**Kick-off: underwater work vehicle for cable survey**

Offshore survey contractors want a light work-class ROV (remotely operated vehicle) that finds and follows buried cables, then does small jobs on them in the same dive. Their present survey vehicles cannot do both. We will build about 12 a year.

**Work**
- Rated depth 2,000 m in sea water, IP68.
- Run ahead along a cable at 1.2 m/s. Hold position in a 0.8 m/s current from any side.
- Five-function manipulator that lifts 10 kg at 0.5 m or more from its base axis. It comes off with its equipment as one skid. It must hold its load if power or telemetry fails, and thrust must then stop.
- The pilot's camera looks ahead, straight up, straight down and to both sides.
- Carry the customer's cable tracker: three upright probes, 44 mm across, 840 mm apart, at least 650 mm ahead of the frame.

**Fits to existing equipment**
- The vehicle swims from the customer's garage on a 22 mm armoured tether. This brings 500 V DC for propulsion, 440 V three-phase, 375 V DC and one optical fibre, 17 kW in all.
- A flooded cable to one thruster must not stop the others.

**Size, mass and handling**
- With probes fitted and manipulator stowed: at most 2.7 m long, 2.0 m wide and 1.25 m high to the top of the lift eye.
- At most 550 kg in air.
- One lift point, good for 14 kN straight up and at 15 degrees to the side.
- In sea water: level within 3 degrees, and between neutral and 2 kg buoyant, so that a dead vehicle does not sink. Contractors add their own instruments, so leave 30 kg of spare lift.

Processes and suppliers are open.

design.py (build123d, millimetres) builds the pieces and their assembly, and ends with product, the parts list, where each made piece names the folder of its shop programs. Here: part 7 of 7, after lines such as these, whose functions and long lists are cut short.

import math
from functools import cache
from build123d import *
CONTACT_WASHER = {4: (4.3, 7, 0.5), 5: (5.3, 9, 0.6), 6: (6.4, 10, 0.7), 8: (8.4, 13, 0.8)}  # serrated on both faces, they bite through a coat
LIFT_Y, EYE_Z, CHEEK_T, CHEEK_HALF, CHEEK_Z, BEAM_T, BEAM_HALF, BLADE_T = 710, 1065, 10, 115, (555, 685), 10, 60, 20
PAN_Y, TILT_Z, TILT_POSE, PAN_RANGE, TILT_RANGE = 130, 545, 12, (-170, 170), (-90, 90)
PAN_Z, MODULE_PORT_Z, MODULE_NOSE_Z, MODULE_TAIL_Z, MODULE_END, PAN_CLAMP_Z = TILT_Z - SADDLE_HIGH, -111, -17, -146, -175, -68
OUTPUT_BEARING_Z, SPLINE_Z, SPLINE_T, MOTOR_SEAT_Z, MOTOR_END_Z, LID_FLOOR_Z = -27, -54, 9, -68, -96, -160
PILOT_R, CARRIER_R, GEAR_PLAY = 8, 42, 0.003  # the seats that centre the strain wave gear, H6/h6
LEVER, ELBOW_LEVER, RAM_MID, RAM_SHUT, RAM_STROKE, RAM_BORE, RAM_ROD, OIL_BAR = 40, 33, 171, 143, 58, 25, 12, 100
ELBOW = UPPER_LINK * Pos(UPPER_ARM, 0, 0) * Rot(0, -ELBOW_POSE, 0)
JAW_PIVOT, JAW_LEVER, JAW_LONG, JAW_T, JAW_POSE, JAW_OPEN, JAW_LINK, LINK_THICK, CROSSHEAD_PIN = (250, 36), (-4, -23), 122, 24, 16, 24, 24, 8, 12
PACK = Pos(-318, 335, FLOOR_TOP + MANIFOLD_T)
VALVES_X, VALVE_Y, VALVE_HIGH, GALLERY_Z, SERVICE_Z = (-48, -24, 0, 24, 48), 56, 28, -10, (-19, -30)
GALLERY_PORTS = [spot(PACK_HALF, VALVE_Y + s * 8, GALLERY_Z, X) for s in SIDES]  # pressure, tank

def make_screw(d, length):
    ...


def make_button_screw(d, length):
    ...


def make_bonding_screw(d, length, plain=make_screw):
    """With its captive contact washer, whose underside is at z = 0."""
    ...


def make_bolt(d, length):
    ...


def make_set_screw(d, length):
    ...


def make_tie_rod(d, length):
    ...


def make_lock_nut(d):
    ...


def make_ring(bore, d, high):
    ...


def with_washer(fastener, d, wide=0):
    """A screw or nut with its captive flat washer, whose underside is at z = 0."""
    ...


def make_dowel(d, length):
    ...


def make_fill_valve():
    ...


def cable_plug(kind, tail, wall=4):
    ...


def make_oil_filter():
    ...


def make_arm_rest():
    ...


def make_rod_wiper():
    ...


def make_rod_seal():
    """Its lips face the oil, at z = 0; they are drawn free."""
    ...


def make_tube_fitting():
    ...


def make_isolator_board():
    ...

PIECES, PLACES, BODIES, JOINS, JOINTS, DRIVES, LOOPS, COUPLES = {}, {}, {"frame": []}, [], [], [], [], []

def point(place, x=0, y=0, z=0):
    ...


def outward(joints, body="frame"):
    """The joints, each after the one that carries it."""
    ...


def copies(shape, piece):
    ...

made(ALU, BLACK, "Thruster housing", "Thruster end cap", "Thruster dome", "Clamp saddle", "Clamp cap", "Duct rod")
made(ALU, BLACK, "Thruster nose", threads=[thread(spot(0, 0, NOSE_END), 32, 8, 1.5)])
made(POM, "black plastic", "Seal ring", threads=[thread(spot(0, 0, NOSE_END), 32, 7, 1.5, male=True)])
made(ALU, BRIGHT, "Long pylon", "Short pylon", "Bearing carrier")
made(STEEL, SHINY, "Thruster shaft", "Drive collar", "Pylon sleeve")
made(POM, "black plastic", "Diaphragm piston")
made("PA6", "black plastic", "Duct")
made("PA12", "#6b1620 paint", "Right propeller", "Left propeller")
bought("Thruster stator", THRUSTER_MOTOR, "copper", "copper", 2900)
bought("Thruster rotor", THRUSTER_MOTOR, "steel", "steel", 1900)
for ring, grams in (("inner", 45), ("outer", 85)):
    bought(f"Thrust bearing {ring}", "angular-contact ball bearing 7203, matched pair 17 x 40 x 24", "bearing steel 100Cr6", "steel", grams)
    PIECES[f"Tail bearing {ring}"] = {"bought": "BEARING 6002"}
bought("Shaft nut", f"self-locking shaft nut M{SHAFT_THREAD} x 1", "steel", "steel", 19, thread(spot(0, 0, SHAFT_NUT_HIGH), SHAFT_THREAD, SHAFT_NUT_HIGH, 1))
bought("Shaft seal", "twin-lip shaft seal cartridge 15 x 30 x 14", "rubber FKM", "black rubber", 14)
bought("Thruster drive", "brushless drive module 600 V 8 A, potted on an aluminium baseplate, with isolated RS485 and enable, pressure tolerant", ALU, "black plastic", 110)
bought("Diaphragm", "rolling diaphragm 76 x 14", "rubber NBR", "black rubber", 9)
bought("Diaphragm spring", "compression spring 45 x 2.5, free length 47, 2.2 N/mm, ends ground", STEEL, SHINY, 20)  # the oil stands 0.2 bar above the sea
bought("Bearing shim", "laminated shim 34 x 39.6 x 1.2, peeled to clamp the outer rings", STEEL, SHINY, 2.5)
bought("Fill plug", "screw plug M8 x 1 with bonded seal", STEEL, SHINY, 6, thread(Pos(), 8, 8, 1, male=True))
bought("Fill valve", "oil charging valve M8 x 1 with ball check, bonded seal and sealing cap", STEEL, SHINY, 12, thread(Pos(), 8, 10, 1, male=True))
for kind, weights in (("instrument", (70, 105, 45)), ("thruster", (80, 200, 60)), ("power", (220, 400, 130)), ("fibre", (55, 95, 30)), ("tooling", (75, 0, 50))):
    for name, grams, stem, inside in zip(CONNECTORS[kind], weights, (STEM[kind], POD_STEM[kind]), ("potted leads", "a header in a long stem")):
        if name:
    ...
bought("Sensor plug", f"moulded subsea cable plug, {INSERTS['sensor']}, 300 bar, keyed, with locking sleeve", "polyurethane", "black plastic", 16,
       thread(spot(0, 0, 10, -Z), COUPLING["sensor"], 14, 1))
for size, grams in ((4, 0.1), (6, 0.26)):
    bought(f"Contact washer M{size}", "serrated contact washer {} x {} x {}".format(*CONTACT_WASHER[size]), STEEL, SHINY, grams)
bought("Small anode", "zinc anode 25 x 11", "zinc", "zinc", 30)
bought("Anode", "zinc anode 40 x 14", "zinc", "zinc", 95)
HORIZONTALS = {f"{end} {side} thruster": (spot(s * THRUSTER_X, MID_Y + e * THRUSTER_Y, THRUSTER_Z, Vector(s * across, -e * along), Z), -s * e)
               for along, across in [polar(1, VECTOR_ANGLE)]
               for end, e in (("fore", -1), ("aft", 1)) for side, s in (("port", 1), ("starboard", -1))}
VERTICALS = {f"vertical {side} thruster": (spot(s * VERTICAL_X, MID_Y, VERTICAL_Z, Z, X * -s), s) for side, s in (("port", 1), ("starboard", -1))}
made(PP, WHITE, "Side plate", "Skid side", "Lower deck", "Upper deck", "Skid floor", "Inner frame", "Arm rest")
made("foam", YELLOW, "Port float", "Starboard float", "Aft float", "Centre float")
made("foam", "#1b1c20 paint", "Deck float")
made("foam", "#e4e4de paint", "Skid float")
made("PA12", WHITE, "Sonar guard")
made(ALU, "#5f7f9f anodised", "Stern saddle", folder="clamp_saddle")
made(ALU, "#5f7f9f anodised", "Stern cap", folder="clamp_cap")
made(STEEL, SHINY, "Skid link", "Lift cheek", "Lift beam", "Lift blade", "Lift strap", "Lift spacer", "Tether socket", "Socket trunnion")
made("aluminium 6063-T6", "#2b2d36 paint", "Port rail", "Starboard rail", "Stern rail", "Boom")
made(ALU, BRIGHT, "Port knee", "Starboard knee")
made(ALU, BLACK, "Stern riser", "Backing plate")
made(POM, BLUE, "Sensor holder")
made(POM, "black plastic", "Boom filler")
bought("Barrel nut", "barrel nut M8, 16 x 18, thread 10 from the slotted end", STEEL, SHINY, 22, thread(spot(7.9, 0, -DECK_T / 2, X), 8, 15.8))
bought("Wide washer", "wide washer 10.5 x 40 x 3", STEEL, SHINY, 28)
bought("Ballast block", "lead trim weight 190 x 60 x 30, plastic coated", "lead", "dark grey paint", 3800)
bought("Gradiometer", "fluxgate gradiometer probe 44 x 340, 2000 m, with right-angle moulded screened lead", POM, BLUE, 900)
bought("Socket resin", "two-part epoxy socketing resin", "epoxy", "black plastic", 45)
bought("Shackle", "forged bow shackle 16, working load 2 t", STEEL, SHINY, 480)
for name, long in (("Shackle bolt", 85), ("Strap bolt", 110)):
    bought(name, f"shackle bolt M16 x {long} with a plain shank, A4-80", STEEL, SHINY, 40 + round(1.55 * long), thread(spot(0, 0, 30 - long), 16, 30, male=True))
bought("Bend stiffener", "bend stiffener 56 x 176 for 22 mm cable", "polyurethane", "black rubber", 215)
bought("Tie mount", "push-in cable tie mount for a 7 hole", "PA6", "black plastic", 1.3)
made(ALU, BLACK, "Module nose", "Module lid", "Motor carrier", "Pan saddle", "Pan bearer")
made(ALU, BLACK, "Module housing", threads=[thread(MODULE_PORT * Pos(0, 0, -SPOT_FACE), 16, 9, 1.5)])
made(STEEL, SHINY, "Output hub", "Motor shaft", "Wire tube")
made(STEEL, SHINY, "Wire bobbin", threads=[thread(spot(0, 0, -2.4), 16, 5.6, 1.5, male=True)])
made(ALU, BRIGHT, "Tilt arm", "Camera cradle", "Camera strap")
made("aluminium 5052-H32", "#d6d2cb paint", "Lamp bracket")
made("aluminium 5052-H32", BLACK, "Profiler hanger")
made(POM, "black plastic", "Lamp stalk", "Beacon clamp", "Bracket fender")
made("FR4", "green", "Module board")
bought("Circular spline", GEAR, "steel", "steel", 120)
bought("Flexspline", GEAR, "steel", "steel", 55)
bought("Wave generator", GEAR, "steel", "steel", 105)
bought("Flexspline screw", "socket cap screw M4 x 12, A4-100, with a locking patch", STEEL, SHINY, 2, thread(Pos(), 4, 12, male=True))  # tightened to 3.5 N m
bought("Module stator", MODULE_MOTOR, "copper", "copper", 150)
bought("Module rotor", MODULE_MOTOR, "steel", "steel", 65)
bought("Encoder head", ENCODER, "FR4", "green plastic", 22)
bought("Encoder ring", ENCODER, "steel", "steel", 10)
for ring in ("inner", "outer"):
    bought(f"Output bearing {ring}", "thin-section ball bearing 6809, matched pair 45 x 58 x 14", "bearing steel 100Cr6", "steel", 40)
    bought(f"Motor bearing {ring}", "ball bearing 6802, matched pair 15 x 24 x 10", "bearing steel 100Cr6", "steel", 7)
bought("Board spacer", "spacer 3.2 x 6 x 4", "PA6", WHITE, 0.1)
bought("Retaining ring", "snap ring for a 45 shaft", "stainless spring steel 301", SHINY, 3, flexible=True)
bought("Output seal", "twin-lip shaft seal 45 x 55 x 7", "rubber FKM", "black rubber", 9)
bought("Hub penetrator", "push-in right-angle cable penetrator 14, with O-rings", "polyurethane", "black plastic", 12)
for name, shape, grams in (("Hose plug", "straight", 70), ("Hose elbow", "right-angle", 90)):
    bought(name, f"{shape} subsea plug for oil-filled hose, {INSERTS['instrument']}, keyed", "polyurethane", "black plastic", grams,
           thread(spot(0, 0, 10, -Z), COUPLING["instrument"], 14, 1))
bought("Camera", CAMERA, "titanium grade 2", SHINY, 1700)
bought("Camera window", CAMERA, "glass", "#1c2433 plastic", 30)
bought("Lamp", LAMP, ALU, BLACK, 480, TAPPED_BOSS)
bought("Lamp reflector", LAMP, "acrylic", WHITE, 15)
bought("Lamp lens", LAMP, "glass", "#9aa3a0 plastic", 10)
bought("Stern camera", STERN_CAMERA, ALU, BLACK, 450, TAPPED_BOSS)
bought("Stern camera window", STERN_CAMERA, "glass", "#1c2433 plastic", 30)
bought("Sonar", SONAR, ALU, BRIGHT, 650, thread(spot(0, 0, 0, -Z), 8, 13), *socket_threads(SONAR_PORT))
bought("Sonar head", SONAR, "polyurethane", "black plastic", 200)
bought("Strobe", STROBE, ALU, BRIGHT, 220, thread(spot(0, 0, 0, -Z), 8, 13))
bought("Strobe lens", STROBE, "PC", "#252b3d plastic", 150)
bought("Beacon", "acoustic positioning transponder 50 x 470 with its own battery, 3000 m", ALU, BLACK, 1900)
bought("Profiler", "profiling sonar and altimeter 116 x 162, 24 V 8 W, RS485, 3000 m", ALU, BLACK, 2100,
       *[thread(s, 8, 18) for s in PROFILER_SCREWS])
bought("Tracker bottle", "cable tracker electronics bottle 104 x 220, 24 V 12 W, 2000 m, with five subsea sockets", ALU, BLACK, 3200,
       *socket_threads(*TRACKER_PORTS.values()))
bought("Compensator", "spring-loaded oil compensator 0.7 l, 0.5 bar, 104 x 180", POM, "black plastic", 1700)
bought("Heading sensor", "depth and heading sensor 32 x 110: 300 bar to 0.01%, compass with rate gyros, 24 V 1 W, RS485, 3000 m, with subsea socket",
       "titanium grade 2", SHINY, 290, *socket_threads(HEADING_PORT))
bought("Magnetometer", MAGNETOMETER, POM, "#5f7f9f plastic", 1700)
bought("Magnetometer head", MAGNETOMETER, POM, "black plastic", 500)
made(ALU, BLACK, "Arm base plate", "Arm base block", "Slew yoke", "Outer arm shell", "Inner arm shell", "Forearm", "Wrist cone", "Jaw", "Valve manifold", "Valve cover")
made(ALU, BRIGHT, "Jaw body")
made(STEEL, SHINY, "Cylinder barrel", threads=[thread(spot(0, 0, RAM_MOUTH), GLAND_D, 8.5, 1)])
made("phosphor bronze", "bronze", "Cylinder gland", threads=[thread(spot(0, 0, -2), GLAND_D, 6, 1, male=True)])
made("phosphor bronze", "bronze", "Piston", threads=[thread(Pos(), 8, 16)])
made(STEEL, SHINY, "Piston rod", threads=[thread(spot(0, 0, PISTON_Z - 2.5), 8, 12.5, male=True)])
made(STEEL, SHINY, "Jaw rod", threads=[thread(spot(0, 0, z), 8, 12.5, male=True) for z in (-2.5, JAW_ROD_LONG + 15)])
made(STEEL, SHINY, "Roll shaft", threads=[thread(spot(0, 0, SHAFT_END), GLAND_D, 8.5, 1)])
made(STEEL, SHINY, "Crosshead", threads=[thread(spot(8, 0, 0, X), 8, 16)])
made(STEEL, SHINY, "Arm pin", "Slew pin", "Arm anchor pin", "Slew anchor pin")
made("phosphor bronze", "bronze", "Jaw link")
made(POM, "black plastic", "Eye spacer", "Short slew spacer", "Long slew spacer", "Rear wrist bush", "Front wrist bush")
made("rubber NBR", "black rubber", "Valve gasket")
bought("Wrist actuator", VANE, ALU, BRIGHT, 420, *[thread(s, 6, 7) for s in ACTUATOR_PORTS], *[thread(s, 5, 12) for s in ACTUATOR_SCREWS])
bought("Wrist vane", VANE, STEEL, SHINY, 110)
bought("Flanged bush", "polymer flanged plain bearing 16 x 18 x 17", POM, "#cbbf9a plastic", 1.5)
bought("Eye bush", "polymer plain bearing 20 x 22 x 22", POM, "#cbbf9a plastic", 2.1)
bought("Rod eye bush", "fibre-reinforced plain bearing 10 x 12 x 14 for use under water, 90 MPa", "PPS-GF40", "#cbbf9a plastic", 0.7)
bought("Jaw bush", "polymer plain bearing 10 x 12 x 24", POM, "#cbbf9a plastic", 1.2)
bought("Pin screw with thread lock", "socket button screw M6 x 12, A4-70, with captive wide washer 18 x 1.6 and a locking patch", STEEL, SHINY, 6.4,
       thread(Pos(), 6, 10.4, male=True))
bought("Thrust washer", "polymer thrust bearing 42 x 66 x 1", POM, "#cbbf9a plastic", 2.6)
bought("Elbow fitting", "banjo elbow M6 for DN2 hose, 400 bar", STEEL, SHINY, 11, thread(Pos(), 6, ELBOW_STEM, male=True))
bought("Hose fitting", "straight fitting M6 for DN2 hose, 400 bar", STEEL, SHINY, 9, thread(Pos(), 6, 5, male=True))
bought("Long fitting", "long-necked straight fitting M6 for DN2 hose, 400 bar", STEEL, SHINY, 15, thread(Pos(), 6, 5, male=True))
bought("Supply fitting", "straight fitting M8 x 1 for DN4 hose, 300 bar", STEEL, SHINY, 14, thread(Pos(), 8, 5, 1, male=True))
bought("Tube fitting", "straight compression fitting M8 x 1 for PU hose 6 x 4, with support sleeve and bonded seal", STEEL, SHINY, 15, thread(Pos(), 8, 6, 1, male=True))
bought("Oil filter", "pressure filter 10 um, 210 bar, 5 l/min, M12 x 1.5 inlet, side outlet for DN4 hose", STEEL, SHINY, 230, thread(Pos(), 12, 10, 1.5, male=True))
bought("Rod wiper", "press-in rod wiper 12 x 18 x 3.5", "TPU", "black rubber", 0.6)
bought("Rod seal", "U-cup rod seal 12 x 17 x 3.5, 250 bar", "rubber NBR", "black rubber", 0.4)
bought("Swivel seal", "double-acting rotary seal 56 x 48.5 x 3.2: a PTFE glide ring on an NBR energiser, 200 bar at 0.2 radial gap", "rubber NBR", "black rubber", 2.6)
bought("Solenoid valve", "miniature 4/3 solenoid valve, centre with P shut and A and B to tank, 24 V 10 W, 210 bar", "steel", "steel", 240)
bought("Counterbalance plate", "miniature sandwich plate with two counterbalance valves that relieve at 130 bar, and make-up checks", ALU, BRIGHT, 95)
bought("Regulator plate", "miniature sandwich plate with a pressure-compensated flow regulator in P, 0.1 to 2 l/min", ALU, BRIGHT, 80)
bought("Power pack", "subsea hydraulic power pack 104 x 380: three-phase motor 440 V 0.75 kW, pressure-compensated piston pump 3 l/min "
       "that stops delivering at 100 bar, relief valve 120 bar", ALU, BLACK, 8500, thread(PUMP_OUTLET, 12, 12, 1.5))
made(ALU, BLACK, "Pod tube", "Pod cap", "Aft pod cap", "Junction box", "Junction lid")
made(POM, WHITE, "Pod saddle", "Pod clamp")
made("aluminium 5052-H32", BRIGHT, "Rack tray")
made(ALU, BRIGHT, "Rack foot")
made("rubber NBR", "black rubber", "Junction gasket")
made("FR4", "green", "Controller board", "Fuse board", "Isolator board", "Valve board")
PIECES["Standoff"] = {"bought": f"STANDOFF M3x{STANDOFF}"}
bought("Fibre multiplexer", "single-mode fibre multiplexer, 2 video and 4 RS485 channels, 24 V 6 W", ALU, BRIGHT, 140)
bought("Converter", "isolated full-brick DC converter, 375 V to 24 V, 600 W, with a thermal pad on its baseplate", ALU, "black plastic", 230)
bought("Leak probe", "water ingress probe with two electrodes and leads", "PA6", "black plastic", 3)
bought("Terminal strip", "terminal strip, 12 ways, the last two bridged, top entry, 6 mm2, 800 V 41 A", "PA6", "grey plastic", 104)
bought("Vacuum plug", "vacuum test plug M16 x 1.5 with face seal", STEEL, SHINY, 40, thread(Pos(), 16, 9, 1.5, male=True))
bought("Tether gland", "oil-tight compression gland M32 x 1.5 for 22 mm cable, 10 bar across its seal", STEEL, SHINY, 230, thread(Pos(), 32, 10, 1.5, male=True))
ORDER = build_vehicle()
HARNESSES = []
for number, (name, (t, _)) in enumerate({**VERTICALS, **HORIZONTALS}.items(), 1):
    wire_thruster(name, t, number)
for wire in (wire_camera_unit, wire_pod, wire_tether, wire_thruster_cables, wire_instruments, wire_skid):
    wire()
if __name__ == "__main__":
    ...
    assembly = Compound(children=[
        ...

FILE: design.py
        *copies(make_screw(8, 35), "Screw M8x35"),  # Screw M8x35
        *copies(make_button_screw(8, 25), "Button screw M8x25"),  # Button screw M8x25
        *copies(make_screw(6, 70), "Screw M6x70"),  # Screw M6x70
        *copies(make_set_screw(5, 10), "Set screw M5x10"),  # Set screw M5x10
        *copies(make_screw(5, 12), "Screw M5x12"),  # Screw M5x12
        *copies(make_screw(4, 8), "Screw M4x8"),  # Screw M4x8
        *copies(make_lock_nut(4), "Lock nut M4"),  # Lock nut M4
        *copies(make_dowel(6, 35), "Dowel 6x35"),  # Dowel 6x35
        *copies(make_screw(6, 120), "Screw M6x120"),  # Screw M6x120
        *copies(make_tie_rod(10, 355), "Tie rod M10x355"),  # Tie rod M10x355
        *copies(make_button_screw(5, 8), "Button screw M5x8"),  # Button screw M5x8
        *copies(make_screw(4, 70), "Screw M4x70"),  # Screw M4x70
        *copies(make_screw(5, 60), "Screw M5x60"),  # Screw M5x60
        *copies(make_arm_rest(), "Arm rest"),  # Arm rest
        *copies(make_isolator_board(), "Isolator board"),  # Isolator board
        *copies(make_fill_valve(), "Fill valve"),  # Fill valve
        *copies(make_tube_fitting(), "Tube fitting"),  # Tube fitting
        *copies(make_oil_filter(), "Oil filter"),  # Oil filter
        *copies(make_rod_wiper(), "Rod wiper"),  # Rod wiper
        *copies(make_rod_seal(), "Rod seal"),  # Rod seal
        *copies(cable_plug("sensor", 10, 2.5), "Sensor plug"),  # Sensor plug
        *copies(make_ring(*CONTACT_WASHER[4]), "Contact washer M4"),  # Contact washer M4
        *copies(make_ring(*CONTACT_WASHER[6]), "Contact washer M6"),  # Contact washer M6
        *copies(make_bonding_screw(4, 10, make_button_screw), "Bonding screw M4x10"),  # Bonding screw M4x10
        *copies(make_bonding_screw(4, 16), "Bonding screw M4x16"),  # Bonding screw M4x16
        *copies(make_bonding_screw(5, 16), "Bonding screw M5x16"),  # Bonding screw M5x16
        *copies(make_bonding_screw(5, 20), "Bonding screw M5x20"),  # Bonding screw M5x20
        *copies(make_bonding_screw(5, 25), "Bonding screw M5x25"),  # Bonding screw M5x25
        *copies(make_bonding_screw(5, 45), "Bonding screw M5x45"),  # Bonding screw M5x45
        *copies(make_bonding_screw(5, 60), "Bonding screw M5x60"),  # Bonding screw M5x60
        *copies(make_bonding_screw(6, 70), "Bonding screw M6x70"),  # Bonding screw M6x70
        *copies(make_bonding_screw(8, 25, make_button_screw), "Bonding screw M8x25"),  # Bonding screw M8x25
        *copies(make_screw(4, 6), "Screw M4x6"),  # Screw M4x6
        *copies(make_screw(5, 14), "Screw M5x14"),  # Screw M5x14
        *copies(make_screw(5, 45), "Screw M5x45"),  # Screw M5x45
        *copies(with_washer(make_screw(8, 50), 8), "Screw M8x50 with washer"),  # Screw M8x50 with washer
        *copies(with_washer(make_button_screw(8, 60), 8), "Button screw M8x60 with washer"),  # Button screw M8x60 with washer
        *copies(make_button_screw(6, 16), "Button screw M6x16"),  # Button screw M6x16
        *copies(with_washer(make_button_screw(8, 70), 8), "Button screw M8x70 with washer"),  # Button screw M8x70 with washer
        *copies(make_bonding_screw(6, 16, make_button_screw), "Bonding screw M6x16"),  # Bonding screw M6x16
        *copies(make_bonding_screw(8, 20, make_button_screw), "Bonding screw M8x20"),  # Bonding screw M8x20
        *copies(make_button_screw(8, 20), "Button screw M8x20"),  # Button screw M8x20
        *copies(make_bonding_screw(8, 50), "Bonding screw M8x50"),  # Bonding screw M8x50
        *copies(with_washer(make_lock_nut(8), 8), "Lock nut M8 with washer"),  # Lock nut M8 with washer
        *copies(with_washer(make_screw(8, 160), 8), "Screw M8x160 with washer"),  # Screw M8x160 with washer
        *copies(with_washer(make_screw(8, 130), 8), "Screw M8x130 with washer"),  # Screw M8x130 with washer
        *copies(with_washer(make_lock_nut(12), 12), "Lock nut M12 with washer"),  # Lock nut M12 with washer
        *copies(with_washer(make_screw(8, 40), 8), "Screw M8x40 with washer"),  # Screw M8x40 with washer
        *copies(with_washer(make_screw(6, 40), 6), "Screw M6x40 with washer"),  # Screw M6x40 with washer
        *copies(with_washer(make_lock_nut(6), 6), "Lock nut M6 with washer"),  # Lock nut M6 with washer
        *copies(with_washer(make_button_screw(6, 45), 6), "Button screw M6x45 with washer"),  # Button screw M6x45 with washer
        *copies(with_washer(make_button_screw(8, 30), 8), "Button screw M8x30 with washer"),  # Button screw M8x30 with washer
        *copies(with_washer(make_button_screw(8, 35), 8), "Button screw M8x35 with washer"),  # Button screw M8x35 with washer
        *copies(with_washer(make_screw(8, 140), 8), "Screw M8x140 with washer"),  # Screw M8x140 with washer
        *copies(with_washer(make_bolt(12, 50), 12), "Bolt M12x50 with washer"),  # Bolt M12x50 with washer
        *copies(with_washer(make_button_screw(6, 40), 6), "Button screw M6x40 with washer"),  # Button screw M6x40 with washer
    ])

    def propellers(degrees):
        return dict.fromkeys([*HORIZONTALS, *VERTICALS], degrees)

    product = {
        "name": "Underwater work-class ROV with manipulator skid and cable-tracking boom",
        "yearly": 12,
        "pieces": PIECES,
        "bodies": BODIES,
        "joins": JOINS,
        "joints": outward(JOINTS),
        "loops": LOOPS,
        "couples": COUPLES,
        "drives": DRIVES,
        "tools": [{"on": "Jaw body-1", "at": point(ELBOW, JAW_PIVOT[0] + 85), "payload_kg": 10}],  # the jaws have no rope cutter
        "balances": True,  # it swims
        "harnesses": HARNESSES,
        "tolerances": {
            "together": [["Arm base plate", "Arm base block"]],  # dowel holes
            # The seats that centre the strain wave gear
            "Module housing": {"datums": [[45, 0, MODULE_NOSE_Z], [38, 0, OUTPUT_BEARING_Z + 4]],
                               "features": [{"at": [r, 0, z], "size": "H6", "position": 0.02} for r, z in ((35, SPLINE_Z - 5), (CARRIER_R, MOTOR_END_Z + 10))]},
            "Motor carrier": {"features": [{"at": [CARRIER_R - GEAR_PLAY, 0, MOTOR_END_Z + 10], "size": "h6"}]},
            "Output hub": {"features": [{"at": [PILOT_R - GEAR_PLAY, 0, -31], "size": "h6"}]},
        },
        "order": ORDER,
        "show": [
            {"move": {**propellers(540), "camera tilt": TILT_POSE, "arm slew": -75}, "seconds": 1.5},
            {"move": {**propellers(1000), "shoulder": 38, "elbow": -49, "jaw roll": 90, "jaw grip": 3, "camera pan": -20, "camera tilt": -15}, "seconds": 1.3},
            {"move": {**propellers(1220), "jaw grip": -6}, "seconds": 0.6},
            {"move": {**propellers(1580), "shoulder": 20, "elbow": 20, "jaw roll": 0}, "seconds": 1},
            {"move": {**propellers(1870), "shoulder": 0, "elbow": 0, "camera pan": 0, "camera tilt": 0}, "seconds": 0.8},
            {"move": {**propellers(2340), "arm slew": 0, "jaw grip": 0}, "seconds": 1.3},
        ],
        "spec": {
            "grams": 415000,  # an estimate: the vehicle's 345 kg, 50 kg of skid and 20 kg of boom and sensors
            "depth_m": 2000,
            "volts": 500, "watts": 17000, "ip": 68, "use": "subsea, salt water",
            "flows": [{"of": "oil", "bar": OIL_BAR, "in": point(PACK * GALLERY_PORTS[0], z=-12), "out": point(PACK, VALVES_X[0], VALVE_Y + 8, -2), "bore": 2}],
            "loads": [{"on": "Lift blade-1", "newtons": 14000, "way": way, "at": [0, LIFT_Y, EYE_Z]}  # three times its weight, plumb and 15 degrees to port
                      for way in ([0, 0, 1], [0.26, 0, 0.97])],
        },
    }
